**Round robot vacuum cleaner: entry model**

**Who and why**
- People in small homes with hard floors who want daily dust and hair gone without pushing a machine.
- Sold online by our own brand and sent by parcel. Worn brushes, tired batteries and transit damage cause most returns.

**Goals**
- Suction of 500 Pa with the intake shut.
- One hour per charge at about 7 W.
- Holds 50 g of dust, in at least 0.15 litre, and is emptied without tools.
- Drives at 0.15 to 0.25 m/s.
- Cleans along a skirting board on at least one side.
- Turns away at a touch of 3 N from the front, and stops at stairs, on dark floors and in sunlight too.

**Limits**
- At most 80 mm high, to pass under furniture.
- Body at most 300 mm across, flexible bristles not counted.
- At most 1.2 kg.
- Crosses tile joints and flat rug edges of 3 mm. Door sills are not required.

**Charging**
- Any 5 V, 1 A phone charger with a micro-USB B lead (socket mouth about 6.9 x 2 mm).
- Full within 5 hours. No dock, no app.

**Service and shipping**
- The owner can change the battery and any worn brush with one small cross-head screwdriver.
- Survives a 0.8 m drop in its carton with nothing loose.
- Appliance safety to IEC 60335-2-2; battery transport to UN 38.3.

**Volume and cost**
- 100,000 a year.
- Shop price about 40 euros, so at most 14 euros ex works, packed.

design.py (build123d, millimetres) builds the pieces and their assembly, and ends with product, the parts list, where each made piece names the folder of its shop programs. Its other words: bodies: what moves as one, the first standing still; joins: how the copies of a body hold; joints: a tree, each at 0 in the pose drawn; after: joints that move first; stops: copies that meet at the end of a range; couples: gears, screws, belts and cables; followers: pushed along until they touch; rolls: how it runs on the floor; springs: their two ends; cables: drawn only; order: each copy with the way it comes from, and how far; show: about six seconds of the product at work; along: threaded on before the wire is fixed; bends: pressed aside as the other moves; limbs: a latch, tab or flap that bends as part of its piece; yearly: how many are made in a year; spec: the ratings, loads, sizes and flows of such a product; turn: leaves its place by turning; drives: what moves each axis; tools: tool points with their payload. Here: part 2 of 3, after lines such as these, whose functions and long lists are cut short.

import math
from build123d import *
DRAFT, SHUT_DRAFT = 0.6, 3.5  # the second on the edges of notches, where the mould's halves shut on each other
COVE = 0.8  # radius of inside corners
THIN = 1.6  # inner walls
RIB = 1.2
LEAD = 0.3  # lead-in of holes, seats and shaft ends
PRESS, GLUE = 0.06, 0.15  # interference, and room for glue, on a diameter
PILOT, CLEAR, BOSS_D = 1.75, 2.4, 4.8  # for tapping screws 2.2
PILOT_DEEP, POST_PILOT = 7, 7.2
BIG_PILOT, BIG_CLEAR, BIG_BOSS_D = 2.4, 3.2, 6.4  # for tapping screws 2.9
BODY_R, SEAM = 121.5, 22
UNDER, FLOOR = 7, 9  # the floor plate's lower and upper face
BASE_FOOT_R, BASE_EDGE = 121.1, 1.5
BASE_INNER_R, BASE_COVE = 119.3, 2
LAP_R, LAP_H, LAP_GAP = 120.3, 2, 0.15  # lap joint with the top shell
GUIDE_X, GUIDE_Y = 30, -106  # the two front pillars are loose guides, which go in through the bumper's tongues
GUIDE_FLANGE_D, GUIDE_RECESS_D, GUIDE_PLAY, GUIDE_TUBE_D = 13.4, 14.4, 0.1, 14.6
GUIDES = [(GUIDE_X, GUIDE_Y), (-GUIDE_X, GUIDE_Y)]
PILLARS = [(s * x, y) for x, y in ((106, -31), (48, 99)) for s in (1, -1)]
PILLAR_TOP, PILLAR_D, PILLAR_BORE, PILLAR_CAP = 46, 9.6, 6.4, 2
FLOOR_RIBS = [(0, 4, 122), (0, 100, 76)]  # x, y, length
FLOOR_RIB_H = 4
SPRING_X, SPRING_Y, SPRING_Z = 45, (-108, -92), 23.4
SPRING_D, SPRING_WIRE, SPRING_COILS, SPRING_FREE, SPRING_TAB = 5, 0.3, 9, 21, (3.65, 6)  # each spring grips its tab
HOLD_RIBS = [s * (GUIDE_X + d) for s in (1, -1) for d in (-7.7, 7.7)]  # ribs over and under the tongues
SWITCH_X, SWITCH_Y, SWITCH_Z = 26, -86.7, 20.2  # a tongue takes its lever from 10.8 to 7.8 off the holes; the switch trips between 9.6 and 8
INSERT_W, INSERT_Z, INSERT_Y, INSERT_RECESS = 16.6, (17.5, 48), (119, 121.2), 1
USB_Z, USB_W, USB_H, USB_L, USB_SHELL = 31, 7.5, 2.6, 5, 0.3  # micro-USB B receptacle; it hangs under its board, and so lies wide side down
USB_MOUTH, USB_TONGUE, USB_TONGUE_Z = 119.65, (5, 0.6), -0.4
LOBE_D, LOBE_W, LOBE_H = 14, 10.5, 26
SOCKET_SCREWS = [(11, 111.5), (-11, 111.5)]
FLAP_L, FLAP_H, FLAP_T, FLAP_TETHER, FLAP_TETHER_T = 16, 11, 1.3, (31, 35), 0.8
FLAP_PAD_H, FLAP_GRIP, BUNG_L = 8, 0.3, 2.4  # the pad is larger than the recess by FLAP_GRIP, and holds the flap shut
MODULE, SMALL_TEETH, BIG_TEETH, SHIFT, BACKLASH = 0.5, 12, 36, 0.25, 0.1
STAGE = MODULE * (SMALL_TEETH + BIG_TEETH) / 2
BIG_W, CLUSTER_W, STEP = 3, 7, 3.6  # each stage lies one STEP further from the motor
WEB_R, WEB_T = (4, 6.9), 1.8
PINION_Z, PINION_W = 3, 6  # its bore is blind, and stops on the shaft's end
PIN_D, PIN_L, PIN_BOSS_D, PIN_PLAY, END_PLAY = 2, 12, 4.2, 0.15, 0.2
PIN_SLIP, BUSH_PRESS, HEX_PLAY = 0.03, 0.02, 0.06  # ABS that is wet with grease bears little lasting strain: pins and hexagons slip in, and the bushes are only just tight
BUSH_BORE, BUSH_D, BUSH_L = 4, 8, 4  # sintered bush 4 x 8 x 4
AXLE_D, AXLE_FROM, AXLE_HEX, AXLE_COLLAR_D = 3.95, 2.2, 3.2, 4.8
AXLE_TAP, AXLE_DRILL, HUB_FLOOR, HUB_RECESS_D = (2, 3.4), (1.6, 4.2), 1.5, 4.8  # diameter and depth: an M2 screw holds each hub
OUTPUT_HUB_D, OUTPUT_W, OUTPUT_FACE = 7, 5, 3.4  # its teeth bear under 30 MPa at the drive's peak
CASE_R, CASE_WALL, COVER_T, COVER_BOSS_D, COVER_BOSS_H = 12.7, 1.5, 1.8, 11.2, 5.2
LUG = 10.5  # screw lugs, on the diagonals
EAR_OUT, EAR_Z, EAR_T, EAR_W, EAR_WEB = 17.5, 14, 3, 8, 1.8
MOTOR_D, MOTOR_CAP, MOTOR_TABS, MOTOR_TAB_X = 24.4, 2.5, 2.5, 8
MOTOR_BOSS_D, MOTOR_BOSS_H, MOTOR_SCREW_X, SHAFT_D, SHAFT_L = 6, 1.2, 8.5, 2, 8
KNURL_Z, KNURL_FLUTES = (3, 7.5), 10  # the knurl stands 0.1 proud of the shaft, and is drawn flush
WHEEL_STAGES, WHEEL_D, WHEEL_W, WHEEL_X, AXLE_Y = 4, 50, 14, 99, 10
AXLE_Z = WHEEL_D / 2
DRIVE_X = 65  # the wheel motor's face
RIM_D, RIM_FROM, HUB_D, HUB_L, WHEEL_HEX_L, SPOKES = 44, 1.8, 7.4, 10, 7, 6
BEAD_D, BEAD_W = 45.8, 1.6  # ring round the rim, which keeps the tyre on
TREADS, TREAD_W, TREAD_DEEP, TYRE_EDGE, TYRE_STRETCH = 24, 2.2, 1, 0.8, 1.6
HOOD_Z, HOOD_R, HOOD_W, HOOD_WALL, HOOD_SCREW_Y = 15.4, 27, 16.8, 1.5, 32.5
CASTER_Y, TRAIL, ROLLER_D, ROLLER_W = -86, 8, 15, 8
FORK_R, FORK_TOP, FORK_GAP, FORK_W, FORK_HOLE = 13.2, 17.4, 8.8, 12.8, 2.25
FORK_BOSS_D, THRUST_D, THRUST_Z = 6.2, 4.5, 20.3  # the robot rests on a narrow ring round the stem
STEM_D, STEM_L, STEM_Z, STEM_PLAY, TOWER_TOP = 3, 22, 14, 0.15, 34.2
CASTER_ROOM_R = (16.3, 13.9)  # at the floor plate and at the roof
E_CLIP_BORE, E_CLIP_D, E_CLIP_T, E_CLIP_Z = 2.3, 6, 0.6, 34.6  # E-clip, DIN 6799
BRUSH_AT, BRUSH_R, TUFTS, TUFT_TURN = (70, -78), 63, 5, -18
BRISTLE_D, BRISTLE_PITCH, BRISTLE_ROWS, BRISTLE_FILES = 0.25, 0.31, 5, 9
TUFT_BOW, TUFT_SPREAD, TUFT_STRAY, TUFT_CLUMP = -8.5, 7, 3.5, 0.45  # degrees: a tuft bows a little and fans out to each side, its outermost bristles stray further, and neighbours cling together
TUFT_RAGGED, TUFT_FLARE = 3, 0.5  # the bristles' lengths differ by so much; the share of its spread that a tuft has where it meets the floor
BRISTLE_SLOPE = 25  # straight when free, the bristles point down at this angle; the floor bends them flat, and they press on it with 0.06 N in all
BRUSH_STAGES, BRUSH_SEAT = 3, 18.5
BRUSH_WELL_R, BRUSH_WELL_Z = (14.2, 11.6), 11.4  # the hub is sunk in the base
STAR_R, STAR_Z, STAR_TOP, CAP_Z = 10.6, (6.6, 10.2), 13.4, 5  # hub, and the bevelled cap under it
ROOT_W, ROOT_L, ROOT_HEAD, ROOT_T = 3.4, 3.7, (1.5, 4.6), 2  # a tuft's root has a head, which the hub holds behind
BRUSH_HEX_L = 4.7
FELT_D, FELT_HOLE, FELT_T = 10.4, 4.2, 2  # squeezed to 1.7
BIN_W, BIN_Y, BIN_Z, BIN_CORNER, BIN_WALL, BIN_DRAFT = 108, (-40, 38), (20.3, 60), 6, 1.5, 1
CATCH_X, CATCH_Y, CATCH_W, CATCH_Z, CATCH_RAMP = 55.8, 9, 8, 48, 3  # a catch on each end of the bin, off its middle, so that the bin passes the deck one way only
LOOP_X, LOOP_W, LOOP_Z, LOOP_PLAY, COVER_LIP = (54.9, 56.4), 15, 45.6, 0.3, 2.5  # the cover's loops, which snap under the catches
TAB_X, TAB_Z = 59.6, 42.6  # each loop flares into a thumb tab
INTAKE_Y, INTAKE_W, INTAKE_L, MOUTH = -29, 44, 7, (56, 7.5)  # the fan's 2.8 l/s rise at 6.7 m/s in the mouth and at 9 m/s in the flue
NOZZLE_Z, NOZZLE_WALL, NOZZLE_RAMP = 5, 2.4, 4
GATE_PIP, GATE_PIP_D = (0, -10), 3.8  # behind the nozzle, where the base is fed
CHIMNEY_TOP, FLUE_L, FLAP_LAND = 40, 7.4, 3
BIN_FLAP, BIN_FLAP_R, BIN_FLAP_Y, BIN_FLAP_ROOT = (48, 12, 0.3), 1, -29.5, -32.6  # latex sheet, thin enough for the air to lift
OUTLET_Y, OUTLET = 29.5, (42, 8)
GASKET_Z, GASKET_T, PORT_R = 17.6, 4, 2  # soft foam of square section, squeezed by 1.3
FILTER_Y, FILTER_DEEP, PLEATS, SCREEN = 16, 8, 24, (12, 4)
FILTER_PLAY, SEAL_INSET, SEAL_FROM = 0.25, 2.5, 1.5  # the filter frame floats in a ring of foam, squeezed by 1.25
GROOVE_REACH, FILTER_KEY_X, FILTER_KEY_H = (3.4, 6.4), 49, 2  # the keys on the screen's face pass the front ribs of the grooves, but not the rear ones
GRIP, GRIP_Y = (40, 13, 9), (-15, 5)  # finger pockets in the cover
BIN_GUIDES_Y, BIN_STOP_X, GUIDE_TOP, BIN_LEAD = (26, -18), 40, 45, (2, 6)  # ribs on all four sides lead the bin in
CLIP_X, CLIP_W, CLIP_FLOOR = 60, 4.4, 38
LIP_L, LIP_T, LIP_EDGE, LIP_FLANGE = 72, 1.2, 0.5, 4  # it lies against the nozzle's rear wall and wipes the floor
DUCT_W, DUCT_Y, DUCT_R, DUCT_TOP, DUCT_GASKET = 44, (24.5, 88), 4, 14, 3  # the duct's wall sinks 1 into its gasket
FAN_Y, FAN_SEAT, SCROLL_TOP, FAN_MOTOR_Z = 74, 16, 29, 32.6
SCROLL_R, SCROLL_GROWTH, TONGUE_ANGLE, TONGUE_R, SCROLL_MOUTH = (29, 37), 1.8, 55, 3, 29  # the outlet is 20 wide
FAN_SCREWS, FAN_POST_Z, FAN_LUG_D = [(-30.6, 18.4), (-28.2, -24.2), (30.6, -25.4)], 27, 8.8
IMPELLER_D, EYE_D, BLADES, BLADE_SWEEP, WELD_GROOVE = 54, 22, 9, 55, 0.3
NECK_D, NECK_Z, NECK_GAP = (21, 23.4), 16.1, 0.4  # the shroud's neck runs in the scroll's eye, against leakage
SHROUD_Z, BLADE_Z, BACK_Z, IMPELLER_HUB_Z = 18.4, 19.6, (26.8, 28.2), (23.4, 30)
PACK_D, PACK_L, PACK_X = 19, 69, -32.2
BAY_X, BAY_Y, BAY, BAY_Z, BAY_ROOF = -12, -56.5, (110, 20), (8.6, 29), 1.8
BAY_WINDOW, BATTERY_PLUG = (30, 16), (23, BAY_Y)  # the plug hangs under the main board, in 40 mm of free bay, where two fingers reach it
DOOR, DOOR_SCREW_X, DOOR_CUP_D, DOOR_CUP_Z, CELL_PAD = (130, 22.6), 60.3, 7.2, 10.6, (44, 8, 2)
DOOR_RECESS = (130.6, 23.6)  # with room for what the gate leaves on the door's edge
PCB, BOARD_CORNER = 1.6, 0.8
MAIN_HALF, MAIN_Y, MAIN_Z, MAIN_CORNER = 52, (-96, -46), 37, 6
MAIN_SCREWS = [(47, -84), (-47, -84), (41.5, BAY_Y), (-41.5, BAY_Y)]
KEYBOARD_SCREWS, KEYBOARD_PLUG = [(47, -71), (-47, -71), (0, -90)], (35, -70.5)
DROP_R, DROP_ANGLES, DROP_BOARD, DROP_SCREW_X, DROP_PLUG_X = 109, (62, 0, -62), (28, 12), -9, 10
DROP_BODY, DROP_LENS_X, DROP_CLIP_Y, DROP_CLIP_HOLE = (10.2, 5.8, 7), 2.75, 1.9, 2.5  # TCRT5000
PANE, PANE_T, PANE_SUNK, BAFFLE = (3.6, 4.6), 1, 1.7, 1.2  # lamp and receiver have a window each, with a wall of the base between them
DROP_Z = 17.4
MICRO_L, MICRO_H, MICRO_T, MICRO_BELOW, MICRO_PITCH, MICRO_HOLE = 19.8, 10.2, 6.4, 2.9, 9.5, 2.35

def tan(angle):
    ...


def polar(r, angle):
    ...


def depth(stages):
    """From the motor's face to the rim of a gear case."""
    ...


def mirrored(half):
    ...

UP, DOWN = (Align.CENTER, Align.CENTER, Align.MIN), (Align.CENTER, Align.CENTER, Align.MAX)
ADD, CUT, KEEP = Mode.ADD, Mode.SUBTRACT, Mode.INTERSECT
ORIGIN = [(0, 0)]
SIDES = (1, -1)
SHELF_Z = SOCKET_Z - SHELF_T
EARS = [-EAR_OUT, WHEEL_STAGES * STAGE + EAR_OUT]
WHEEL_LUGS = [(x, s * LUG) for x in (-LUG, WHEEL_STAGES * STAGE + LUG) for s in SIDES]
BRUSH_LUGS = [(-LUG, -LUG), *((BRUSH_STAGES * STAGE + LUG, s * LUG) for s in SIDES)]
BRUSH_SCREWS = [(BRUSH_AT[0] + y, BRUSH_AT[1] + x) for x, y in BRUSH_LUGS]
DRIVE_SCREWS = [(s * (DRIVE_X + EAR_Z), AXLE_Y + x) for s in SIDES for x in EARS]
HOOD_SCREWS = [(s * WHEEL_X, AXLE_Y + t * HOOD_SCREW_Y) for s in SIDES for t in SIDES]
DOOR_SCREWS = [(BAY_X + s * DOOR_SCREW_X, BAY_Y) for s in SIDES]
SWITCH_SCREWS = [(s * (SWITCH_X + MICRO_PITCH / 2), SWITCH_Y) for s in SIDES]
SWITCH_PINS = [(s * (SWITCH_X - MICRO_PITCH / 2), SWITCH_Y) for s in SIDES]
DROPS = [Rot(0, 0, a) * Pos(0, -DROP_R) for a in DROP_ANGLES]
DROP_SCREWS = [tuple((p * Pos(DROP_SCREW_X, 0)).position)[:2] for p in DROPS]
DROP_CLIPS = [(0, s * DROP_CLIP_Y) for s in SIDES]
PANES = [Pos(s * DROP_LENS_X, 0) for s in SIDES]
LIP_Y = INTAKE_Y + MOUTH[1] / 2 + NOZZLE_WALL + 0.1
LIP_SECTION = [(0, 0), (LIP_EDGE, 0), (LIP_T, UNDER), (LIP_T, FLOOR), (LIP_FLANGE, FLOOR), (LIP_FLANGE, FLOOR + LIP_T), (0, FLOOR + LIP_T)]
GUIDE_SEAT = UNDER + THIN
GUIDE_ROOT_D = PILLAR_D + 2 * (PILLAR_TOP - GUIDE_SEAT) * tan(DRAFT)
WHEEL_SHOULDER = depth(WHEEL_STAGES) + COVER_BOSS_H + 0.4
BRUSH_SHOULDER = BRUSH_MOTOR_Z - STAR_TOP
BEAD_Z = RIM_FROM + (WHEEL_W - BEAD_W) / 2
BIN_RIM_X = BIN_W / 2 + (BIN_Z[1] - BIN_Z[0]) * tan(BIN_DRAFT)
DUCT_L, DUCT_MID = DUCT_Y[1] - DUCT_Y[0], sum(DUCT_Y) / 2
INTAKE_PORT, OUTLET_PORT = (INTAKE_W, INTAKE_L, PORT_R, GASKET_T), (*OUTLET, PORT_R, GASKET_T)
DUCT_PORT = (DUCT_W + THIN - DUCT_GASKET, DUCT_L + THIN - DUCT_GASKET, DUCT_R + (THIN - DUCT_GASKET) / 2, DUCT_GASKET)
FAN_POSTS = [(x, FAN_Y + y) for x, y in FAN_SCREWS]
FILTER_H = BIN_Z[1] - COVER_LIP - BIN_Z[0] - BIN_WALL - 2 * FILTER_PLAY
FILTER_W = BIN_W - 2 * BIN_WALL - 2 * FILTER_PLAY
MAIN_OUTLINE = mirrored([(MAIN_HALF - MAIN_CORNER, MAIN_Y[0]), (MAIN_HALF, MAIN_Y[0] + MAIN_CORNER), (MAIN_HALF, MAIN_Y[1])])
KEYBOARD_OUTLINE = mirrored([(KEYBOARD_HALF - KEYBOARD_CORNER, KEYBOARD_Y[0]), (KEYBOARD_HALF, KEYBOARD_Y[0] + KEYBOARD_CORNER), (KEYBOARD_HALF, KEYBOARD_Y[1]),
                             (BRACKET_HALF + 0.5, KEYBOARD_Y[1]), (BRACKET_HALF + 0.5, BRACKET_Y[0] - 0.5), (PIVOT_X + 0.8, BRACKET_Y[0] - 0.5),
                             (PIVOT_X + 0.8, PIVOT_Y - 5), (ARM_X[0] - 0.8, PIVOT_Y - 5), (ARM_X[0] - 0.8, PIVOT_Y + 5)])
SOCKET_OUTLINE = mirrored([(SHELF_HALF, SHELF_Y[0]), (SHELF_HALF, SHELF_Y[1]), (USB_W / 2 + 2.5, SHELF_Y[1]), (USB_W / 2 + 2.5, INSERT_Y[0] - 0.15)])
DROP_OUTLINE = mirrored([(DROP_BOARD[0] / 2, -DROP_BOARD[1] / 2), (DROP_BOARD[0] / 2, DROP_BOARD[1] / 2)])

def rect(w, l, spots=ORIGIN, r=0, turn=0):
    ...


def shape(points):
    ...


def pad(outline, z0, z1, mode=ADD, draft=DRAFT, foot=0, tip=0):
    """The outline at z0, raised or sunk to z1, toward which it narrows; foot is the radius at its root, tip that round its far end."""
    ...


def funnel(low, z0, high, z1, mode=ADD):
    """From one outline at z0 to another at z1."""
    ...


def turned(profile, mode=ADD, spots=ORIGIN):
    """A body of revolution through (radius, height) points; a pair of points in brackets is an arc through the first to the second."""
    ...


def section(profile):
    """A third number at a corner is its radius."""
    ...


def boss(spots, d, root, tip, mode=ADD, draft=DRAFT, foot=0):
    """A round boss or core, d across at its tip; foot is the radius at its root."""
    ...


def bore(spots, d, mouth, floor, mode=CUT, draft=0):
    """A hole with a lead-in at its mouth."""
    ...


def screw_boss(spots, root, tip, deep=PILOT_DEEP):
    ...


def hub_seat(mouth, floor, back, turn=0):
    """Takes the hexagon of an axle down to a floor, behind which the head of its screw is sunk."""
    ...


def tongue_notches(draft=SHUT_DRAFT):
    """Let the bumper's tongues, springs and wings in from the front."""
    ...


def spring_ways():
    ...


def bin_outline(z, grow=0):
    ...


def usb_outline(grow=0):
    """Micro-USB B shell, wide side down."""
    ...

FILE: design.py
def make_socket_flap():
    """Lies flat: x runs out from the insert's face, y down from the socket's middle, z toward the socket."""
    high, low = (USB_Z - z for z in FLAP_TETHER)
    back, root, reach = INSERT_Y[0] - INSERT_Y[1], 1.6, INSERT_W / 2 - FLAP_TETHER_T / 2 + 0.9
    tip, floor = root + FLAP_L, FLAP_T + INSERT_RECESS
    with BuildSketch() as leaf:
        add(rect(FLAP_L, FLAP_H, [(root + FLAP_L / 2, 0)]))
        fillet(leaf.vertices().group_by(Axis.X)[-1], FLAP_H / 2 - 1)
    with BuildSketch() as grip:
        Circle((LOBE_D + FLAP_GRIP) / 2)
        Rectangle(2 * LOBE_D, FLAP_PAD_H, mode=KEEP)
    with BuildSketch() as bung:  # fills the socket's mouth, and straddles its tongue
        add(usb_outline(0.05 - USB_SHELL))
        add(rect(USB_TONGUE[0] + 0.3, USB_H, [(0, USB_TONGUE_Z + USB_TONGUE[1] / 2 + 0.1 - USB_H / 2)]), mode=CUT)
    with BuildPart() as flap:
        pad(leaf.sketch, 0, FLAP_T, draft=0)
        extrude(Plane.XZ * shape([(tip - 1.6, FLAP_T), (tip, FLAP_T - 0.5), (tip, FLAP_T)]), FLAP_H, both=True, mode=CUT)  # for a fingernail
        pad(rect(root - back, high - low, [((root + back) / 2, (low + high) / 2)]), 0, FLAP_TETHER_T, draft=0)
        pad(rect(1.6, high - low + 2, [(back - 0.8, (low + high) / 2)]), 0, FLAP_TETHER_T, draft=0)  # head behind the insert
        pad(rect(0.8, high - low + 2, [(0.4, (low + high) / 2)]), 0, FLAP_TETHER_T, draft=0)  # shoulder before it
        pad(Pos(reach, 0) * grip.sketch, FLAP_T, floor, draft=0)
        chamfer(flap.edges().group_by(Axis.Z)[-1], 0.2)
        pad(Pos(reach, 0) * Rot(0, 0, 180) * bung.sketch, floor, floor + BUNG_L, draft=0)
    return flap.part


# Side brush


def tuft_places():
    return [Rot(0, 0, TUFT_TURN + k * 360 / TUFTS) for k in range(TUFTS)]


def root_outline(grow=0):
    """A neck, and the wider head at its inner end."""
    inner = STAR_R - ROOT_L
    with BuildSketch() as outline:
        add(rect(ROOT_L + 2 * grow, ROOT_W + 2 * grow, [(inner + ROOT_L / 2, 0)]))
        add(rect(ROOT_HEAD[0] + 2 * grow, ROOT_HEAD[1] + 2 * grow, [(inner + ROOT_HEAD[0] / 2, 0)]))
    return outline.sketch


def root_pockets():
    with BuildPart() as pockets:
        for place in tuft_places():
            pad(place * root_outline(0.05), STAR_Z[0], STAR_Z[0] + ROOT_T, draft=0)
    return pockets.part


def make_brush_hub():
    with BuildPart() as hub:
        boss(ORIGIN, 2 * STAR_R - 0.2, *STAR_Z, draft=1)
        boss(ORIGIN, HUB_D, STAR_Z[1], STAR_TOP, draft=1)
        boss(ORIGIN, HUB_D, STAR_Z[0], CAP_Z, draft=0)  # pilot for the cap
        add(root_pockets(), mode=CUT)
        hub_seat(STAR_TOP, STAR_TOP - BRUSH_HEX_L, CAP_Z, 90)
    return hub.part


def make_brush_cap():
    """Shuts the roots in; its bevel rides over edges."""
    bore_r, top = (HUB_D + GLUE) / 2, STAR_Z[0]
    with BuildPart() as cap:
        turned([(bore_r, CAP_Z), (STAR_R - 2, CAP_Z), (STAR_R, top - 1), (STAR_R, top), (bore_r + LEAD, top), (bore_r, top - LEAD)])
    return cap.part


def bristle_path(row, k):
    """Down out of the root, and then flat along the floor, where the rows lie on one another and fan out."""
    count, place = BRISTLE_ROWS * BRISTLE_FILES, k * BRISTLE_ROWS + 2 * row % BRISTLE_ROWS
    side, rise = 2 * place / (count - 1) - 1, row * BRISTLE_PITCH
    lowest = STAR_Z[0] + (ROOT_T - (BRISTLE_ROWS - 1) * BRISTLE_PITCH) / 2
    root = Vector(STAR_R - 0.4, (k - (BRISTLE_FILES - 1) / 2) * BRISTLE_PITCH, lowest + rise)
    angle = TUFT_BOW + TUFT_SPREAD * side + TUFT_STRAY * side ** 7 + TUFT_CLUMP * math.sin(place)
    reach = Vector(*polar(BRUSH_R, angle), BRISTLE_D / 2 + rise)
    heel = Vector(root.X + (root.Z - reach.Z) / tan(BRISTLE_SLOPE / 2), root.Y + (reach.Y - root.Y) * TUFT_FLARE, reach.Z)
    back = (heel - reach).normalized()
    return Wire([Edge.make_line(reach + back * TUFT_RAGGED * math.sin(place ** 2) ** 2, heel), Edge.make_tangent_arc(heel, back, root)])


def make_tuft():
    paths = [bristle_path(row, k) for row in range(BRISTLE_ROWS) for k in range(BRISTLE_FILES)]
    with BuildPart() as tuft:
        pad(root_outline(), STAR_Z[0], STAR_Z[0] + ROOT_T, draft=0)
        add([Solid.sweep(Face(Wire.make_circle(BRISTLE_D / 2, Plane(path @ 0, z_dir=path % 0))), path) for path in paths])
    return tuft.part


# Base


def caster_room():
    (low, high), roof, dome, stem = CASTER_ROOM_R, FORK_TOP + 0.5, FORK_BOSS_D / 2 + 0.8, (STEM_D + STEM_PLAY) / 2
    return [(0, UNDER), (low, UNDER), (low - 0.1, FLOOR), (high, roof, COVE), (dome + 0.3, roof), (dome, THRUST_Z),
            (stem + 0.2, THRUST_Z), (stem, THRUST_Z + 0.2), (stem, TOWER_TOP), (0, TOWER_TOP)]


def base_hollows():
    """All that is cored from below: pillars, guide tubes, tall posts, battery bay, caster housing, brush well and intake."""
    (mouth, roof), guide = BRUSH_WELL_R, (GUIDE_ROOT_D + GUIDE_PLAY) / 2
    with BuildPart() as bay:
        pad(rect(*BAY, [(BAY_X, BAY_Y)], 1.2), *BAY_Z, tip=COVE)
        pad(rect(RIB + 0.4, 8, [(PACK_X + PACK_L / 2 + 1.1, BAY_Y + s * BAY[1] / 2) for s in SIDES]), BAY_Z[1], BAY_Z[0], CUT)  # end stops of the pack
    with BuildPart() as hollows:
        boss(PILLARS, PILLAR_BORE, UNDER, PILLAR_TOP - PILLAR_CAP)
        boss(GUIDES, GUIDE_RECESS_D, UNDER, GUIDE_SEAT)
        bore(GUIDES, 2 * guide, GUIDE_SEAT, SEAM, ADD, DRAFT)
        for spots, top in tall_posts():
            boss(spots, 2.6, UNDER, top - POST_PILOT - RIB)
        pad(rect(*DOOR_RECESS, [(BAY_X, BAY_Y)], 2.3), UNDER, BAY_Z[0])
        add(bay.part)
        boss(DOOR_SCREWS, DOOR_CUP_D + 0.6, BAY_Z[0], DOOR_CUP_Z)
        bore(DOOR_SCREWS, PILOT, DOOR_CUP_Z, DOOR_CUP_Z + PILOT_DEEP, ADD)
        turned(caster_room(), spots=[(0, CASTER_Y)])
        turned([(0, UNDER), (mouth, UNDER), (roof, BRUSH_WELL_Z, COVE), (0, BRUSH_WELL_Z)], spots=[BRUSH_AT])
        funnel(rect(*MOUTH, [(0, INTAKE_Y)], PORT_R), NOZZLE_Z, rect(INTAKE_W, INTAKE_L, [(0, INTAKE_Y)], PORT_R), GASKET_Z)
    return hollows.part


def tall_posts():
    return [(MAIN_SCREWS[:2], MAIN_Z), (DRIVE_SCREWS, AXLE_Z - EAR_T / 2), (SOCKET_SCREWS, SHELF_Z), (SWITCH_SCREWS, SWITCH_Z), (FAN_POSTS, FAN_POST_Z)]


def rim_notches():
    """For the socket insert and the bumper's springs."""
    with BuildPart() as notches:
        pad(rect(INSERT_W + 0.8, 8, [(0, BODY_R - 2)]), SEAM + LAP_H, INSERT_Z[0] - 0.1, draft=SHUT_DRAFT)
        pad(spring_ways(), SEAM + LAP_H, SPRING_Z - SPRING_D / 2 - 0.6, draft=SHUT_DRAFT)
    return notches.part


def spring_cradle():
    """A trough with a keel, both flared toward the front, where the spring comes in; it seats at y = 0."""
    half, top, keel, mouth = SPRING_D / 2 + 0.2, SPRING_Z + SPRING_D / 2, SPRING_Z - SPRING_D / 2 - 0.1, -7.5
    with BuildPart() as cradle:
        pad(rect(SPRING_D + 3.8, 1.5 - mouth, [(0, (mouth + 1.5) / 2)]), FLOOR, top)
        pad(shape(mirrored([(half + 0.9, mouth - 0.5), (half, mouth + 2), (half, 0.03)])), top, FLOOR, CUT)
        pad(rect(RIB + 0.2, 0.4 - mouth, [(0, (mouth + 0.4) / 2)]), FLOOR, keel)
        extrude(Plane.YZ * shape([(mouth, keel - 1.2), (mouth + 2.5, keel), (mouth, keel)]), RIB, both=True, mode=CUT)
    return cradle.part


def make_base():
    caster, duct, wheels = [(0, CASTER_Y)], [(0, DUCT_MID)], [(s * WHEEL_X, AXLE_Y) for s in SIDES]
    sensors = lambda w, l: [p * rect(w, l) for p in DROPS]
    nozzle = lambda w, l, shift=0: rect(w + 2 * NOZZLE_WALL, l + 2 * NOZZLE_WALL, [(0, INTAKE_Y + shift)], PORT_R + NOZZLE_WALL)
    with BuildPart() as guides:  # seat and guide the bin, and hold the leads beside it
        for y in BIN_GUIDES_Y:
            pad(rect(14, RIB + 0.7, [(s * (DRIVE_X - 7.6), y) for s in SIDES]), FLOOR, GUIDE_TOP)
            pad(rect(CLIP_W, 4, [(s * CLIP_X, y) for s in SIDES]), GUIDE_TOP, CLIP_FLOOR, CUT)
        pad(rect(RIB + 0.7, 10.6, [(s * BIN_STOP_X, y) for s in SIDES for y in BIN_Y]), FLOOR, GUIDE_TOP)
        pad(bin_outline(GUIDE_TOP, 0.3), GUIDE_TOP, BIN_Z[0], CUT, BIN_DRAFT)
        funnel(bin_outline(GUIDE_TOP - BIN_LEAD[1], 0.2), GUIDE_TOP - BIN_LEAD[1], bin_outline(GUIDE_TOP, 0.3 + BIN_LEAD[0]), GUIDE_TOP, CUT)
    with BuildPart() as rests:  # under the bumper's tongues
        pad(rect(RIB + 0.3, 20, [(x, GUIDE_Y - 4) for x in HOLD_RIBS]), FLOOR, SEAM)
        boss(ORIGIN, 2 * LAP_R, SEAM, FLOOR, KEEP, 0)
    with BuildPart() as base:
        turned([(0, UNDER), (BASE_FOOT_R - BASE_EDGE, UNDER), [(BASE_FOOT_R - 0.3 * BASE_EDGE, UNDER + 0.3 * BASE_EDGE), (BASE_FOOT_R, UNDER + BASE_EDGE)],
                (BODY_R, SEAM), (LAP_R, SEAM), (LAP_R - 0.1, SEAM + LAP_H), (BASE_INNER_R, SEAM + LAP_H), (BASE_INNER_R - 0.4, FLOOR, BASE_COVE), (0, FLOOR)])
        add(tongue_notches(DRAFT), mode=CUT)
        add(rim_notches(), mode=CUT)
        add([guides.part, rests.part])
        for x, y, length in FLOOR_RIBS:
            pad(rect(length, RIB, [(x, y)]), FLOOR, FLOOR + FLOOR_RIB_H, foot=RIB / 2)
        boss(PILLARS, PILLAR_D, FLOOR, PILLAR_TOP, foot=COVE)
        boss(GUIDES, GUIDE_RECESS_D + 0.4 + 2 * THIN, FLOOR, GUIDE_SEAT + THIN)
        boss(GUIDES, GUIDE_TUBE_D, FLOOR, SEAM)
        for spots, top in tall_posts():
            boss(spots, BOSS_D + 0.6, FLOOR, top, foot=COVE)
            bore(spots, PILOT, top, top - POST_PILOT)
        # Battery bay
        pad(rect(DOOR_RECESS[0] + 2 * THIN, DOOR_RECESS[1] + 2 * THIN, [(BAY_X, BAY_Y)], 3.5), FLOOR, BAY_Z[0] + BAY_ROOF)
        pad(rect(BAY[0] + 2 * BAY_ROOF, BAY[1] + 2 * BAY_ROOF, [(BAY_X, BAY_Y)], 2.5), BAY_Z[0] + BAY_ROOF, BAY_Z[1] + BAY_ROOF, foot=COVE)
        boss(DOOR_SCREWS, DOOR_CUP_D + 1.2 + 2 * THIN, BAY_Z[0], DOOR_CUP_Z + THIN)
        boss(DOOR_SCREWS, BOSS_D, DOOR_CUP_Z, DOOR_CUP_Z + PILOT_DEEP + RIB)
        screw_boss(MAIN_SCREWS[2:], BAY_Z[1] + BAY_ROOF, MAIN_Z)
        pad(rect(*BAY_WINDOW, [BATTERY_PLUG], 3), BAY_Z[1] + BAY_ROOF, BAY_Z[1], CUT, 0)
        # Caster housing
        turned([(0, FLOOR), (CASTER_ROOM_R[0] + THIN, FLOOR), (CASTER_ROOM_R[1] + RIB, FORK_TOP + 0.5 + THIN), (0, FORK_TOP + 0.5 + THIN)], spots=caster)
        boss(caster, FORK_BOSS_D + 2 + 2 * THIN, FORK_TOP, THRUST_Z + THIN)
        boss(caster, STEM_D + 2 * THIN, THRUST_Z, TOWER_TOP)
        # Nozzle, with a ramp before it and the lip's slot behind it, and the duct to the fan
        funnel(nozzle(MOUTH[0] - NOZZLE_RAMP, MOUTH[1]), FLOOR, nozzle(INTAKE_W, INTAKE_L), GASKET_Z)
        funnel(nozzle(*MOUTH), NOZZLE_Z, nozzle(MOUTH[0] + NOZZLE_RAMP, MOUTH[1] + NOZZLE_RAMP, -NOZZLE_RAMP / 2 - 0.1), UNDER)
        boss([GATE_PIP], GATE_PIP_D, UNDER, NOZZLE_Z, draft=35)
        pad(rect(LIP_L + 0.4, LIP_T + 0.2, [(0, LIP_Y + LIP_T / 2)]), FLOOR, UNDER, CUT, 0)
        pad(rect(DUCT_W + 2 * THIN, DUCT_L + 2 * THIN, duct, DUCT_R + THIN), FLOOR, DUCT_TOP, foot=COVE)
        pad(rect(DUCT_W, DUCT_L, duct, DUCT_R), DUCT_TOP, FLOOR, CUT, tip=COVE)
        # Wheel slots with their curbs, rests under the gear cases, and a rib through each of their posts
        for wheel in wheels:
            pad(rect(HOOD_W + 2 * HOOD_WALL + 0.1, 2 * (HOOD_R + HOOD_WALL) + 0.4, [wheel], COVE + HOOD_WALL / 2), FLOOR, HOOD_Z, foot=COVE)
        pad(rect(HOOD_W, 2 * HOOD_R, wheels, COVE), HOOD_Z, UNDER, CUT)
        screw_boss(HOOD_SCREWS, FLOOR, HOOD_Z)
        pad(rect(RIB, WHEEL_STAGES * STAGE, [(s * (DRIVE_X + 2), AXLE_Y + WHEEL_STAGES * STAGE / 2) for s in SIDES]), FLOOR, AXLE_Z - CASE_R + 0.15)
        for x, y in DRIVE_SCREWS:
            pad(rect(2 * (WHEEL_X - HOOD_W / 2 - abs(x)) - 1, RIB + 0.3, [(x, y)]), FLOOR, HOOD_Z - 0.4)
        # Brush drive
        turned([(0, FLOOR), (BRUSH_WELL_R[0] + 0.7, FLOOR), (BRUSH_WELL_R[1] + 1, BRUSH_WELL_Z + THIN), (0, BRUSH_WELL_Z + THIN)], spots=[BRUSH_AT])
        boss([BRUSH_AT], COVER_BOSS_D + 0.4 + 2 * THIN, FLOOR, BRUSH_SEAT)
        boss([BRUSH_AT], COVER_BOSS_D + 0.4, BRUSH_SEAT, UNDER, CUT)
        screw_boss(BRUSH_SCREWS, FLOOR, BRUSH_SEAT)
        # Drop sensors
        for outer, pocket, baffle in zip(sensors(DROP_BODY[0] + 4, DROP_BODY[1] + 4), sensors(DROP_BODY[0] + 1.2, DROP_BODY[1] + 1.2), sensors(BAFFLE, DROP_BODY[1] + 2)):
            pad(outer, FLOOR, DROP_Z)
            pad(pocket, DROP_Z, FLOOR, CUT)
            pad(baffle, FLOOR, DROP_Z - DROP_BODY[2], draft=0)
        for place in DROPS:
            for pane in PANES:
                pad(place * pane * rect(PANE[0] + GLUE, PANE[1] + GLUE), FLOOR, UNDER, CUT, 0)
        screw_boss(DROP_SCREWS, FLOOR, DROP_Z, 8)
        # Bump switches and spring cradles
        boss(SWITCH_PINS, 3.8, FLOOR, SWITCH_Z)
        boss(SWITCH_PINS, MICRO_HOLE - 0.2, SWITCH_Z, SWITCH_Z + 3)
        with Locations(*[(s * SPRING_X, SPRING_Y[1]) for s in SIDES]):
            add(spring_cradle())
        add(base_hollows(), mode=CUT)
        bore(PILLARS, BIG_CLEAR, PILLAR_TOP, PILLAR_TOP - PILLAR_CAP)
    return base.part


def make_battery_door():
    cups, top = [(s * DOOR_SCREW_X, 0) for s in SIDES], DOOR_CUP_Z - UNDER
    with BuildPart() as door:
        pad(rect(*DOOR, r=2), 0, BAY_Z[0] - UNDER, draft=0)
        boss(cups, DOOR_CUP_D, 0, top)
        boss(cups, BOSS_D, 0, top - THIN, CUT)
        bore(cups, CLEAR, top, top - THIN)
    return door.part


def make_cell_pad():
    with BuildPart() as foam:
        pad(rect(*CELL_PAD[:2], r=PORT_R), 0, CELL_PAD[2], draft=0)
    return foam.part


def hood_arch(r, flare=0.15):
    return Plane.YZ * section([(-r - flare, HOOD_Z), (r + flare, HOOD_Z), (r, AXLE_Z + 0.5), [(0, AXLE_Z + r), (-r, AXLE_Z + 0.5)]])


def make_wheel_hood():
    top = AXLE_Z + HOOD_R + 2 * HOOD_WALL
    with BuildPart() as hood:
        extrude(hood_arch(HOOD_R + HOOD_WALL), HOOD_W, both=True)
        pad(rect(HOOD_W + 2 * HOOD_WALL, 4 * HOOD_R), HOOD_Z, top, KEEP)
        fillet(hood.edges().filter_by(lambda edge: edge.center().Z > HOOD_Z + 1 and abs(edge.center().X) > 1), COVE + HOOD_WALL / 2)
        pad(rect(7, 2 * HOOD_SCREW_Y + 6, r=3), HOOD_Z, HOOD_Z + HOOD_WALL, draft=0)
        add(hood_room(), mode=CUT)
        bore([(0, s * HOOD_SCREW_Y) for s in SIDES], CLEAR, HOOD_Z + HOOD_WALL, HOOD_Z)
    return hood.part


def hood_room():
    """Room for the wheel, and the slot for the bearing boss."""
    with BuildPart() as room:
        extrude(hood_arch(HOOD_R), HOOD_W, both=True)
        pad(rect(HOOD_W, 4 * HOOD_R), HOOD_Z, AXLE_Z + HOOD_R + 1, KEEP)
        fillet(room.edges().filter_by(lambda edge: edge.center().Z > HOOD_Z + 1 and abs(edge.center().X) > 1), COVE)
        extrude(hood_arch(COVER_BOSS_D / 2 + 0.5, (AXLE_Z - HOOD_Z) * tan(SHUT_DRAFT)), HOOD_W, dir=(-1, 0, 0))
    return room.part


def make_intake_lip():
    with BuildPart() as lip:
        extrude(Plane.YZ * shape(LIP_SECTION), LIP_L / 2, both=True)
    return lip.part


def make_sensor_window():
    with BuildPart() as window:
        pad(rect(PANE[0] + 0.5, DROP_BODY[1] + 0.8, r=0.5), 0, PANE_T, draft=0)
        pad(rect(*PANE, r=0.5), 0, -PANE_SUNK, draft=0)
    return window.part


# Gearboxes: the output axis is z, the motor stands at +x, and its face lies on z = 0


def teeth(count, shift, turn):
    """Involute spur teeth, 20 degrees."""
    pitch = MODULE * count / 2
    base, tip, root = pitch * polar(1, 20)[0], pitch + MODULE * (1 + shift), pitch - MODULE * (1.25 - shift)
    involute = lambda r: math.tan(math.acos(min(base / r, 1))) - math.acos(min(base / r, 1))
    thick = MODULE * (math.pi / 2 + 2 * shift * tan(20)) - BACKLASH / 2
    half = lambda r: math.degrees(thick / (2 * pitch) + involute(pitch) - involute(r))
    middle, profile = (root + tip) / 2, []
    for k in range(count):
        at = lambda r, side: polar(r, turn + k * 360 / count + side * half(r))
        profile += [at(root, -1), [at(middle, -1), at(tip, -1)], at(tip, 1), [at(middle, 1), at(root, 1)]]
    return section(profile)


def small_teeth():
    return teeth(SMALL_TEETH, SHIFT, 0)


def big_teeth():
    return teeth(BIG_TEETH, -SHIFT, 180 / BIG_TEETH)


def big_wheel(face):
    """The large ring of teeth on its thinner web."""
    inner, outer = WEB_R
    extrude(big_teeth(), face)
    turned([(inner, face), (inner + LEAD, WEB_T), (outer - LEAD, WEB_T), (outer, face)], CUT)


def make_pinion():
    with BuildPart() as pinion:
        extrude(small_teeth(), PINION_W)
        bore(ORIGIN, SHAFT_D - PRESS, 0, SHAFT_L - PINION_Z)
    return pinion.part


def make_cluster_gear():
    with BuildPart() as gear:
        big_wheel(BIG_W)
        extrude(small_teeth(), CLUSTER_W)
        bore(ORIGIN, PIN_D + PIN_PLAY, 0, CLUSTER_W)
    return gear.part


def make_output_gear():
    with BuildPart() as gear:
        big_wheel(OUTPUT_FACE)
        boss(ORIGIN, OUTPUT_HUB_D, OUTPUT_FACE, OUTPUT_W)
        r = (AXLE_D - PRESS) / 2
        turned([(0, 0), (r + LEAD / 2, 0), (r, 2 * LEAD), (r, OUTPUT_W), (0, OUTPUT_W)], CUT)  # a slim lead-in leaves a seat for the axle's collar
    return gear.part


def clusters(stages):
    """Where each cluster gear stands, from the motor on: x and z."""
    return [((stages - k) * STAGE, k * STEP) for k in range(1, stages)]

def lug_outline(x, y):
    with BuildSketch() as outline:
        with Locations((x - math.copysign(1, x), y - math.copysign(1, y))):
            SlotCenterToCenter(2 * math.sqrt(2), BOSS_D, rotation=math.copysign(45, x * y))
    return outline.sketch


def case_outline(stages, r, lugs=()):
    with BuildSketch() as outline:
        with Locations((stages * STAGE / 2, 0)):
            SlotCenterToCenter(stages * STAGE, 2 * r)
        for lug in lugs:
            add(lug_outline(*lug))
    return outline.sketch


def gear_case(stages, lugs, lug_h):
    """Case with its lugs, pin bosses, bush seat and motor holes."""
    rim, motor = depth(stages), stages * STAGE
    pad(case_outline(stages, CASE_R), rim, 0)
    for lug in lugs:
        pad(lug_outline(*lug), rim, rim - lug_h)
    pad(case_outline(stages, CASE_R - CASE_WALL), rim, THIN, CUT, tip=CASE_WALL / 3)  # the motor screws' heads leave room for no more
    for x, z in clusters(stages):
        boss([(x, 0)], PIN_BOSS_D, THIN, z - END_PLAY)
        bore([(x, 0)], PIN_D + PIN_SLIP, z - END_PLAY, z - (PIN_L - CLUSTER_W) / 2)
    boss(ORIGIN, BUSH_D + 2 * CASE_WALL, THIN, THIN + BUSH_L)
    bore(ORIGIN, BUSH_D - BUSH_PRESS, THIN + BUSH_L, THIN)
    bore([(motor, 0)], MOTOR_BOSS_D + 0.1, 0, THIN)
    bore([(motor, s * MOTOR_SCREW_X) for s in SIDES], 2.2, 0, THIN)


def ear_holes():
    with BuildPart() as holes:
        with Locations(*[Location((x, 0, EAR_Z), (90, 0, 0)) for x in EARS]):
            Cylinder(CLEAR / 2, EAR_T + 1)
    return holes.part


def make_wheel_gear_case():
    rim, middle = depth(WHEEL_STAGES), WHEEL_STAGES * STAGE / 2
    tip, lug = middle + EAR_OUT + EAR_W / 2 - 0.7, LUG + 1.2
    with BuildPart() as case:
        pad(Pos(middle, 0) * shape(mirrored([(middle + 5, -5), (middle + lug, -lug), (tip, -EAR_T / 2), (tip, EAR_T / 2), (middle + lug, lug), (middle + 5, 5)])), rim, rim - EAR_WEB)  # webs from the ears to the lugs
        gear_case(WHEEL_STAGES, WHEEL_LUGS, PILOT_DEEP)
        bore(WHEEL_LUGS, PILOT + 0.05, rim, rim - PILOT_DEEP, draft=DRAFT)
        pad(rect(EAR_W + 1, EAR_T + 0.1, [(x + math.copysign(1, -x), 0) for x in EARS]), rim, EAR_Z - EAR_W / 2)
        add(ear_holes(), mode=CUT)
    return case.part


def make_brush_gear_case():
    rim = depth(BRUSH_STAGES)
    with BuildPart() as case:
        gear_case(BRUSH_STAGES, BRUSH_LUGS, THIN)
        bore(BRUSH_LUGS, CLEAR, rim - THIN, rim)
    return case.part


def gear_cover(stages, lugs):
    """Cover with its locating lip, pin bosses and bush seat."""
    rim = depth(stages)
    pad(case_outline(stages, CASE_R, lugs), rim, rim + COVER_T, draft=0)
    pad(case_outline(stages, CASE_R - CASE_WALL - 0.1), rim, rim - RIB, draft=5)
    pad(case_outline(stages, CASE_R - CASE_WALL - 0.1 - RIB), rim - RIB, rim, CUT, 0)
    for x, z in clusters(stages):
        boss([(x, 0)], PIN_BOSS_D, rim, z + CLUSTER_W + END_PLAY)
        bore([(x, 0)], PIN_D + PIN_SLIP, z + CLUSTER_W + END_PLAY, z + (PIN_L + CLUSTER_W) / 2 + 0.1)
    boss(ORIGIN, COVER_BOSS_D, rim + COVER_T, rim + COVER_BOSS_H)
    bore(ORIGIN, BUSH_D - BUSH_PRESS, rim, rim + BUSH_L)
    boss(ORIGIN, BUSH_BORE + 0.6, rim + BUSH_L, rim + COVER_BOSS_H, CUT)
    bore(lugs, CLEAR, rim, rim + COVER_T)


def make_wheel_gear_cover():
    with BuildPart() as cover:
        gear_cover(WHEEL_STAGES, WHEEL_LUGS)
    return cover.part


def make_brush_gear_cover():
    with BuildPart() as cover:
        gear_cover(BRUSH_STAGES, BRUSH_LUGS)
    return cover.part


def axle_profile(stages, shoulder, hex_l):
    r, corner, end, collar, seat = AXLE_D / 2, AXLE_HEX / 2 / polar(1, 30)[0], shoulder + hex_l, THIN + BUSH_L + END_PLAY, stages * STEP
    return [(0, AXLE_FROM), (r - LEAD, AXLE_FROM), (r, AXLE_FROM + LEAD), (r, collar), (AXLE_COLLAR_D / 2, collar), (AXLE_COLLAR_D / 2, seat),
            (r, seat), (r, shoulder), (corner, shoulder), (corner, end - LEAD), (corner - LEAD, end), (0, end)]


def axle(stages, shoulder, hex_l):
    """Round in its bushes, with a long collar from the inner one to the output gear, which is pressed home on it over a knurl; a tapped hexagon at its end."""
    (tap, tapped), (drill, drilled), end = AXLE_TAP, AXLE_DRILL, shoulder + hex_l
    turned(axle_profile(stages, shoulder, hex_l))
    with BuildSketch(mode=Mode.PRIVATE) as flats:
        Circle(AXLE_D)
        RegularPolygon(AXLE_HEX / 2, 6, major_radius=False, mode=CUT)
    pad(flats.sketch, shoulder, end, CUT, 0)
    turned([(0, end), (tap / 2, end), (tap / 2, end - tapped), (drill / 2, end - tapped), (drill / 2, end - drilled), (0, end - drilled - drill / 2 * tan(31))], CUT)


def make_wheel_axle():
    with BuildPart() as shaft:
        axle(WHEEL_STAGES, WHEEL_SHOULDER, WHEEL_HEX_L)
    return shaft.part


def make_brush_axle():
    with BuildPart() as shaft:
        axle(BRUSH_STAGES, BRUSH_SHOULDER, BRUSH_HEX_L)
    return shaft.part


def make_felt_washer():
    with BuildPart() as washer:
        Cylinder(FELT_D / 2, FELT_T, align=UP)
        Cylinder(FELT_HOLE / 2, FELT_T, align=UP, mode=CUT)
    return washer.part


# Wheels and caster


def wheel_dish():
    """The hollow on the wheel's inner side: a pocket with round corners between each two spokes."""
    with BuildSketch() as pockets:
        Circle(RIM_D / 2 - THIN)
        Circle(HUB_D / 2, mode=CUT)
        for k in range(SPOKES // 2):
            Rectangle(RIM_D, RIB, rotation=k * 360 / SPOKES, mode=CUT)
        fillet(pockets.vertices(), COVE + 0.2)
    with BuildPart() as dish:
        pad(pockets.sketch, RIM_FROM, HUB_L - THIN, tip=COVE)
    return dish.part


def make_wheel_hub():
    r, end, bead = RIM_D / 2, RIM_FROM + WHEEL_W, BEAD_D / 2
    with BuildPart() as hub:
        turned([(0, 0), (HUB_D / 2, 0), (HUB_D / 2, RIM_FROM), (r - 0.1, RIM_FROM), (r, BEAD_Z), (bead, BEAD_Z), (bead - 0.1, BEAD_Z + BEAD_W), (r, BEAD_Z + BEAD_W),
                (r - 0.1, end - 0.5), (r - 0.6, end), (r - THIN - 0.1, end), (r - THIN - 0.2, HUB_L, COVE), (0, HUB_L)])
        add(wheel_dish(), mode=CUT)
        hub_seat(0, WHEEL_HEX_L, HUB_L)
    return hub.part


def make_tyre():
    with BuildSketch() as tread:
        Circle(WHEEL_D / 2)
        Circle((RIM_D - TYRE_STRETCH) / 2, mode=CUT)
        with PolarLocations(WHEEL_D / 2, TREADS, 180 / TREADS):
            Rectangle(2 * TREAD_DEEP, TREAD_W, mode=CUT)
    with BuildPart() as tyre:
        extrude(tread.sketch, WHEEL_W)
        r, edge = WHEEL_D / 2 + 0.1, TYRE_EDGE
        turned([(0, 0), (r - edge, 0), (r, edge), (r, WHEEL_W - edge), (r - edge, WHEEL_W), (0, WHEEL_W)], KEEP)
        boss(ORIGIN, BEAD_D - TYRE_STRETCH, BEAD_Z - RIM_FROM, BEAD_Z - RIM_FROM + BEAD_W, CUT, 0)
    return tyre.part


def roller_pin_hole():
    with BuildPart() as hole:
        with Locations(Location((0, TRAIL, ROLLER_D / 2), (0, 90, 0))):
            Cylinder(FORK_HOLE / 2, FORK_W)
    return hole.part


def make_caster_fork():
    under, axis, eye, r = FORK_TOP - THIN, ROLLER_D / 2, 3, FORK_BOSS_D / 2
    cheek = section([(-4, under), (TRAIL - eye, axis - 0.5), [(TRAIL, axis - eye), (TRAIL + eye, axis - 0.5)], (TRAIL + eye + 0.4, under)])
    with BuildPart() as fork:
        extrude(Plane.YZ * cheek, FORK_W, both=True)
        pad(rect(FORK_W, 4 * FORK_R), under, 0, KEEP)
        pad(rect(FORK_GAP + 0.3, 4 * FORK_R), 0, under, CUT)
        boss(ORIGIN, 2 * FORK_R, under, FORK_TOP)
        turned([(0, STEM_Z - 1), (r - 1, STEM_Z - 1), (r - 0.1, STEM_Z), (r, under), (r - 0.1, THRUST_Z - 0.8), (THRUST_D / 2, THRUST_Z), (0, THRUST_Z)])
        bore(ORIGIN, STEM_D - PRESS, THRUST_Z, STEM_Z)
        add(roller_pin_hole(), mode=CUT)
    return fork.part


def make_caster_roller():
    r, w, hub = ROLLER_D / 2, ROLLER_W / 2, 2.5
    half = [(hub - 0.1, w), (hub, THIN / 2), (r - 2, THIN / 2), (r - 1.9, w - 0.3), (r - 0.7, w - 0.3)]
    with BuildPart() as roller:
        turned([(0, w), *half, [(r, 0), (half[-1][0], -half[-1][1])], *[(a, -z) for a, z in half[-2::-1]], (0, -w)])
        bore(ORIGIN, PIN_D - PRESS, w, -w)
    return roller.part


# Fan: its axis is z, heights are over the floor


def scroll_outline(grow=0, longer=0):
    """The spiral from the tongue round to the outlet, which points to the rear."""
    small, large = SCROLL_R
    at = lambda k: polar(small + grow + (large - small) * (k / 8) ** SCROLL_GROWTH, TONGUE_ANGLE + (360 - TONGUE_ANGLE) * k / 8)
    x = polar(small, TONGUE_ANGLE)[0] - grow
    tongue = (x, math.sqrt((small + grow) ** 2 - x * x))
    with BuildSketch() as outline:
        add(section([tongue, *[[at(k), at(k + 1)] for k in (1, 3, 5, 7)], (large + grow, SCROLL_MOUTH + longer), (x, SCROLL_MOUTH + longer)]))
        fillet(outline.vertices().sort_by_distance((*tongue, 0))[0], TONGUE_R - grow)
    return outline.sketch


def fan_lugs():
    with BuildSketch() as lugs:
        for x, y in FAN_SCREWS:
            with Locations((0.95 * x, 0.95 * y)):
                SlotCenterPoint((0, 0), (0.05 * x, 0.05 * y), FAN_LUG_D)
    return lugs.sketch


def make_fan_scroll():
    front = OUTLET_Y - OUTLET[1] / 2 - GASKET_T - 0.5 - FAN_Y
    with BuildPart() as scroll:
        pad(scroll_outline(THIN), FAN_SEAT, SCROLL_TOP)
        pad(fan_lugs(), FAN_SEAT, SCROLL_TOP)
        pad(rect(DUCT_W + 2 * DUCT_GASKET, -front, [(0, front / 2)], 3), FAN_SEAT, GASKET_Z, draft=0)  # roof of the duct
        pad(scroll_outline(0, 2), SCROLL_TOP, GASKET_Z, CUT, tip=COVE)
        bore(ORIGIN, NECK_D[1] + 2 * NECK_GAP, GASKET_Z, FAN_SEAT)
        pad(rect(*OUTLET, [(0, OUTLET_Y - FAN_Y)], PORT_R), FAN_SEAT, GASKET_Z, CUT, 0)
        boss(FAN_SCREWS, BOSS_D + 1, FAN_SEAT, FAN_POST_Z, CUT)
        bore(FAN_SCREWS, CLEAR, SCROLL_TOP, FAN_POST_Z)
    return scroll.part


def make_fan_cover():
    seat = MOTOR_D / 2
    with BuildSketch() as plan:
        add(scroll_outline(THIN - 0.1))
        add(fan_lugs())
    with BuildPart() as cover:
        pad(plan.sketch, SCROLL_TOP, SCROLL_TOP + THIN, draft=0)
        boss(ORIGIN, 2 * seat + 2, SCROLL_TOP, FAN_MOTOR_Z, draft=10)
        boss(ORIGIN, 2 * seat - 1.4, SCROLL_TOP, FAN_MOTOR_Z - THIN, CUT, 10)
        bore(ORIGIN, MOTOR_BOSS_D + 0.1, FAN_MOTOR_Z, FAN_MOTOR_Z - THIN)
        bore([(s * MOTOR_SCREW_X, 0) for s in SIDES], 2.2, FAN_MOTOR_Z, FAN_MOTOR_Z - THIN)
        bore(FAN_SCREWS, CLEAR, SCROLL_TOP + THIN, SCROLL_TOP)
    return cover.part


def blade_outline(thickness):
    inner, outer = EYE_D / 2 + 0.6, IMPELLER_D / 2 - 1.6
    with BuildSketch() as blade:
        with BuildLine():
            camber = ThreePointArc(polar(inner, 0), polar((inner + outer) / 2, -0.6 * BLADE_SWEEP), polar(outer, -BLADE_SWEEP))
        SlotArc(camber, thickness)
    return blade.sketch


def make_impeller():
    """The blades curve backward: it turns anticlockwise, seen from above."""
    with BuildPart() as blade:
        pad(blade_outline(RIB + 0.2), BACK_Z[0], BLADE_Z - WELD_GROOVE, draft=1)
    with BuildPart() as impeller:
        low, high = IMPELLER_HUB_Z
        turned([(0, low), (2.2, low), (2.8, BACK_Z[0]), (IMPELLER_D / 2, BACK_Z[0]), (IMPELLER_D / 2, BACK_Z[1]), (2.6, BACK_Z[1]), (2.5, high), (0, high)])
        with PolarLocations(0, BLADES):
            add(blade.part)
        back = impeller.faces().filter_by(Plane.XY).filter_by_position(Axis.Z, BACK_Z[0] - 0.1, BACK_Z[0] + 0.1)[0]
        fillet([edge for root in back.inner_wires() for edge in root.edges()], RIB / 2)
        bore(ORIGIN, SHAFT_D - PRESS, high, FAN_MOTOR_Z - SHAFT_L)  # blind: it stops on the shaft's end
    return impeller.part


def make_impeller_shroud():
    (eye, neck), rim = (d / 2 for d in NECK_D), IMPELLER_D / 2
    with BuildPart() as groove:
        pad(blade_outline(RIB + 0.05), BLADE_Z, BLADE_Z - WELD_GROOVE, draft=0)
    with BuildPart() as shroud:
        turned([(eye + LEAD, NECK_Z), (neck, NECK_Z), (neck, SHROUD_Z), (rim, SHROUD_Z), (rim, BLADE_Z), (eye - 0.4, BLADE_Z), (eye, NECK_Z + LEAD)])
        with PolarLocations(0, BLADES):
            add(groove.part, mode=CUT)
    return shroud.part


# Bin


def chimney_flue():
    with BuildPart() as flue:
        pad(rect(INTAKE_W, FLUE_L, [(0, INTAKE_Y)], PORT_R), BIN_Z[0], CHIMNEY_TOP)
    return flue.part


def catch_ramps():
    """The room over the ramp at the top of each catch."""
    top = BIN_Z[1]
    ramp = shape([(BIN_RIM_X, top), (CATCH_X + 0.5, top - CATCH_RAMP * 1.5), (CATCH_X + 1, top)])
    with BuildPart() as ramps:
        extrude(Plane.XZ.offset(-CATCH_Y) * ramp, CATCH_W, both=True)
        mirror(about=Plane.YZ)
        pad(rect(4 * CATCH_X, CATCH_W + 1, [(0, CATCH_Y)]), top, CATCH_Z, KEEP, SHUT_DRAFT)
    return ramps.part


def make_bin():
    low, top = BIN_Z
    front, back = INTAKE_Y - FLUE_L / 2 - FLAP_LAND, INTAKE_Y + FLUE_L / 2 + BIN_WALL
    with BuildPart() as bin_:
        pad(bin_outline(top), top, low, draft=BIN_DRAFT, tip=COVE)
        pad(rect(2 * CATCH_X, CATCH_W, [(0, CATCH_Y)]), top, CATCH_Z)
        add(catch_ramps(), mode=CUT)
        pad(bin_outline(top, -BIN_WALL), top, low + BIN_WALL, CUT, BIN_DRAFT, tip=COVE)
        pad(rect(INTAKE_W + 2 * BIN_WALL, back - front, [(0, (front + back) / 2)], 1), low + BIN_WALL, CHIMNEY_TOP, foot=COVE)
        add(chimney_flue(), mode=CUT)
        pad(rect(*OUTLET, [(0, OUTLET_Y)], PORT_R), low, low + BIN_WALL, CUT, 0)
        for reach, y in zip(GROOVE_REACH, (FILTER_Y - 1.2, FILTER_Y + FILTER_DEEP + 1.2)):  # grooves for the filter
            pad(rect(reach, RIB + 0.8, [(s * (BIN_W - reach) / 2, y) for s in SIDES]), low + BIN_WALL, top - COVER_LIP - 0.5)
    return bin_.part


def finger_pockets():
    with BuildPart() as pockets:
        pad(rect(*GRIP[:2], [(0, y) for y in GRIP_Y], 4), BIN_Z[1] + BIN_WALL, BIN_Z[1] + BIN_WALL - GRIP[2], draft=3, tip=COVE)
    return pockets.part


def loop_eyes():
    with BuildPart() as eyes:
        pad(rect(4, CATCH_W + 2.3, [(s * (BIN_RIM_X + 1.4), CATCH_Y) for s in SIDES]), BIN_Z[1] + BIN_WALL, CATCH_Z - LOOP_PLAY, draft=SHUT_DRAFT)
    return eyes.part


def loop_face():
    """The outside of a loop, from the cover's top down to the tip of its tab."""
    return [(LOOP_X[1], BIN_Z[1] + BIN_WALL), (LOOP_X[1] + 0.2, LOOP_Z + 0.7), (TAB_X, TAB_Z + 0.7)]


def loop_prisms(profile):
    """A profile across the width of both loops."""
    with BuildPart() as prisms:
        extrude(Plane.XZ.offset(-CATCH_Y) * shape(profile), LOOP_W, both=True)
        mirror(about=Plane.YZ)
        pad(rect(4 * TAB_X, LOOP_W, [(0, CATCH_Y)]), BIN_Z[1] + BIN_WALL, TAB_Z, KEEP, SHUT_DRAFT)
    return prisms.part


def make_bin_cover():
    top, inner = BIN_Z[1], LOOP_X[0]
    loop = [(BIN_W / 2, top + BIN_WALL), *loop_face(), (TAB_X - 0.1, TAB_Z), (TAB_X - 1.5, TAB_Z), (inner + 0.2, LOOP_Z), (inner, top), (BIN_W / 2, top)]
    with BuildPart() as cover:
        pad(bin_outline(top), top, top + BIN_WALL, draft=0)
        pad(bin_outline(top, -BIN_WALL - 0.25), top, top - COVER_LIP, draft=BIN_DRAFT)
        chamfer(cover.edges().group_by(Axis.Z)[0], LEAD)
        pad(bin_outline(top, -BIN_WALL - RIB - 0.35), top - COVER_LIP, top, CUT, tip=COVE)
        pad(rect(BIN_W - 2 * BIN_WALL, RIB, [(0, FILTER_Y + FILTER_DEEP - SEAL_FROM - GASKET_T / 2)]), top, top - COVER_LIP, foot=RIB / 2)  # bears on the filter's seal
        pad(rect(GRIP[0] + 2 * BIN_WALL, GRIP[1] + 2 * BIN_WALL, [(0, y) for y in GRIP_Y], 4 + BIN_WALL), top, top - GRIP[2], draft=3, foot=COVE, tip=COVE + BIN_WALL)
        add(loop_prisms(loop))
        add([finger_pockets(), loop_eyes()], mode=CUT)
    return cover.part


def filter_corners(inset=0):
    """As the bin is, seen from the front."""
    low, high, half = FILTER_W / 2 - inset, FILTER_W / 2 + FILTER_H * tan(BIN_DRAFT) - inset, FILTER_H / 2 - inset
    return [(-low, -half), (low, -half), (high, half), (-high, half)]


def make_filter_frame():
    """Its screen faces +z."""
    (files, rows), wall, screen = SCREEN, SEAL_INSET + BIN_WALL, FILTER_DEEP - RIB
    w, h = (FILTER_W - 2 * wall) / files, (FILTER_H - 2 * wall) / rows
    with BuildPart() as frame:
        pad(section([(*corner, COVE) for corner in filter_corners()]), screen, FILTER_DEEP, draft=0)
        pad(shape(filter_corners(SEAL_INSET - 0.05)), screen, 0)
        pad(shape(filter_corners(wall - 0.1)), 0, screen, CUT)
        with BuildSketch(Plane.XY.offset(FILTER_DEEP)):
            with GridLocations(w, h, files, rows):
                Rectangle(w - RIB, h - RIB)
        extrude(amount=-RIB, mode=CUT)
        pad(rect(RIB, FILTER_H - 0.4, [(s * FILTER_KEY_X, 0) for s in SIDES]), FILTER_DEEP, FILTER_DEEP + FILTER_KEY_H)
    return frame.part


def make_filter_seal():
    with BuildPart() as seal:
        pad(section([(*corner, PORT_R) for corner in filter_corners(SEAL_INSET - GASKET_T)]), 0, GASKET_T, draft=0)
        pad(shape(filter_corners(SEAL_INSET)), 0, GASKET_T, CUT, 0)
    return seal.part


def make_filter_pack():
    (half, high), deep = (v / 2 - SEAL_INSET - BIN_WALL for v in (FILTER_W, FILTER_H)), FILTER_DEEP - RIB
    folds = [(-half + k * half / PLEATS, deep if k % 2 == 0 else 1.8) for k in range(2 * PLEATS + 1)]
    with BuildPart() as pack:
        extrude(Plane.XZ * shape([*folds, *[(x, z - 1.4) for x, z in folds[::-1]]]), high, both=True)
    return pack.part


def make_bin_flap():
    with BuildPart() as flap:
        pad(rect(*BIN_FLAP[:2], r=BIN_FLAP_R), 0, BIN_FLAP[2], draft=0)
    return flap.part


def gasket(w, l, r, web):
    """A ring of square section round a port."""
    pad(rect(w + 2 * web, l + 2 * web, r=r + web), 0, web, draft=0)
    pad(rect(w, l, r=r), 0, web, CUT, 0)


def make_intake_gasket():
    with BuildPart() as ring:
        gasket(*INTAKE_PORT)
    return ring.part


def make_outlet_gasket():
    with BuildPart() as ring:
        gasket(*OUTLET_PORT)
    return ring.part


def make_duct_gasket():
    with BuildPart() as ring:
        gasket(*DUCT_PORT)
    return ring.part


# Boards


def board_outline(points):
    with BuildSketch() as outline:
        Polygon(*points, align=None)
        fillet(outline.vertices(), BOARD_CORNER)
    return outline.sketch


def bare_board(points, holes):
    extrude(board_outline(points), PCB)
    with Locations(*holes):
        Cylinder(CLEAR / 2, PCB, align=UP, mode=CUT)


def make_main_board():
    with BuildPart() as board:
        bare_board(MAIN_OUTLINE, MAIN_SCREWS)
    return board.part


def make_button_board():
    with BuildPart() as board:
        bare_board(KEYBOARD_OUTLINE, KEYBOARD_SCREWS)
    return board.part


def make_socket_board():
    with BuildPart() as board:
        bare_board(SOCKET_OUTLINE, SOCKET_SCREWS)
    return board.part


def make_drop_board():
    with BuildPart() as board:
        bare_board(DROP_OUTLINE, [(DROP_SCREW_X, 0)])
        boss(DROP_CLIPS, DROP_CLIP_HOLE, 0, PCB, CUT, 0)
    return board.part


# Bought parts


def make_motor(length):
    with BuildPart() as motor:
        Cylinder(MOTOR_D / 2, length - MOTOR_CAP, align=DOWN)
        fillet(motor.edges().group_by(Axis.Z)[-1], 0.9)
        boss(ORIGIN, MOTOR_D - 1, MOTOR_CAP - length, -length, draft=0)
        boss(ORIGIN, MOTOR_BOSS_D, -length - MOTOR_TABS / 2, MOTOR_BOSS_H, draft=0)
        boss(ORIGIN, SHAFT_D + 0.04, MOTOR_BOSS_H, -MOTOR_BOSS_H - 1, CUT, 0)
        pad(rect(0.4, 2.4, [(s * MOTOR_TAB_X, 0) for s in SIDES]), -length, -length - MOTOR_TABS, draft=0)
        boss([(s * MOTOR_SCREW_X, 0) for s in SIDES], 2, 0, -6, CUT, 0)
    return motor.part


def flutes(d, count, z0, z1):
    with BuildSketch(mode=Mode.PRIVATE) as grooves:
        with PolarLocations(d / 2, count):
            Rectangle(0.14, 0.14, rotation=45)
    pad(grooves.sketch, z0, z1, CUT, 0)


def make_motor_shaft():
    with BuildPart() as shaft:
        boss(ORIGIN, SHAFT_D, -MOTOR_BOSS_H - 0.9, SHAFT_L, draft=0)
        chamfer(shaft.edges().group_by(Axis.Z)[-1], LEAD)
        flutes(SHAFT_D, KNURL_FLUTES, *KNURL_Z)
    return shaft.part


def make_grooved_pin():
    with BuildPart() as pin:
        add(make_round(PIN_D, PIN_L))
        flutes(PIN_D, 3, PIN_L / 3, 2 * PIN_L / 3)
    return pin.part


def make_caster_stem():
    """Grooved where the fork grips it, with a neck for the E-clip."""
    neck = E_CLIP_Z - STEM_Z
    with BuildPart() as stem:
        add(make_round(STEM_D, STEM_L))
        flutes(STEM_D, 3, LEAD, THRUST_Z - STEM_Z - LEAD)
        turned([(E_CLIP_BORE / 2, neck), (STEM_D, neck), (STEM_D, neck + E_CLIP_T + 0.05), (E_CLIP_BORE / 2, neck + E_CLIP_T + 0.05)], CUT)
    return stem.part


def make_e_clip():
    """Opens toward +x."""
    with BuildPart() as clip:
        add(make_round(E_CLIP_D, E_CLIP_T, E_CLIP_BORE, 0))
        pad(rect(E_CLIP_D, 0.85 * E_CLIP_BORE, [(E_CLIP_D / 2, 0)]), 0, E_CLIP_T, CUT, 0)
    return clip.part


def make_round(d, length, hole=0, edge=0.2):
    """Pins, bushes and magnets."""
    with BuildPart() as part:
        Cylinder(d / 2, length, align=UP)
        if hole:
            Cylinder(hole / 2, length, align=UP, mode=CUT)
        if edge:
            chamfer(part.edges().filter_by(GeomType.CIRCLE), edge)
    return part.part
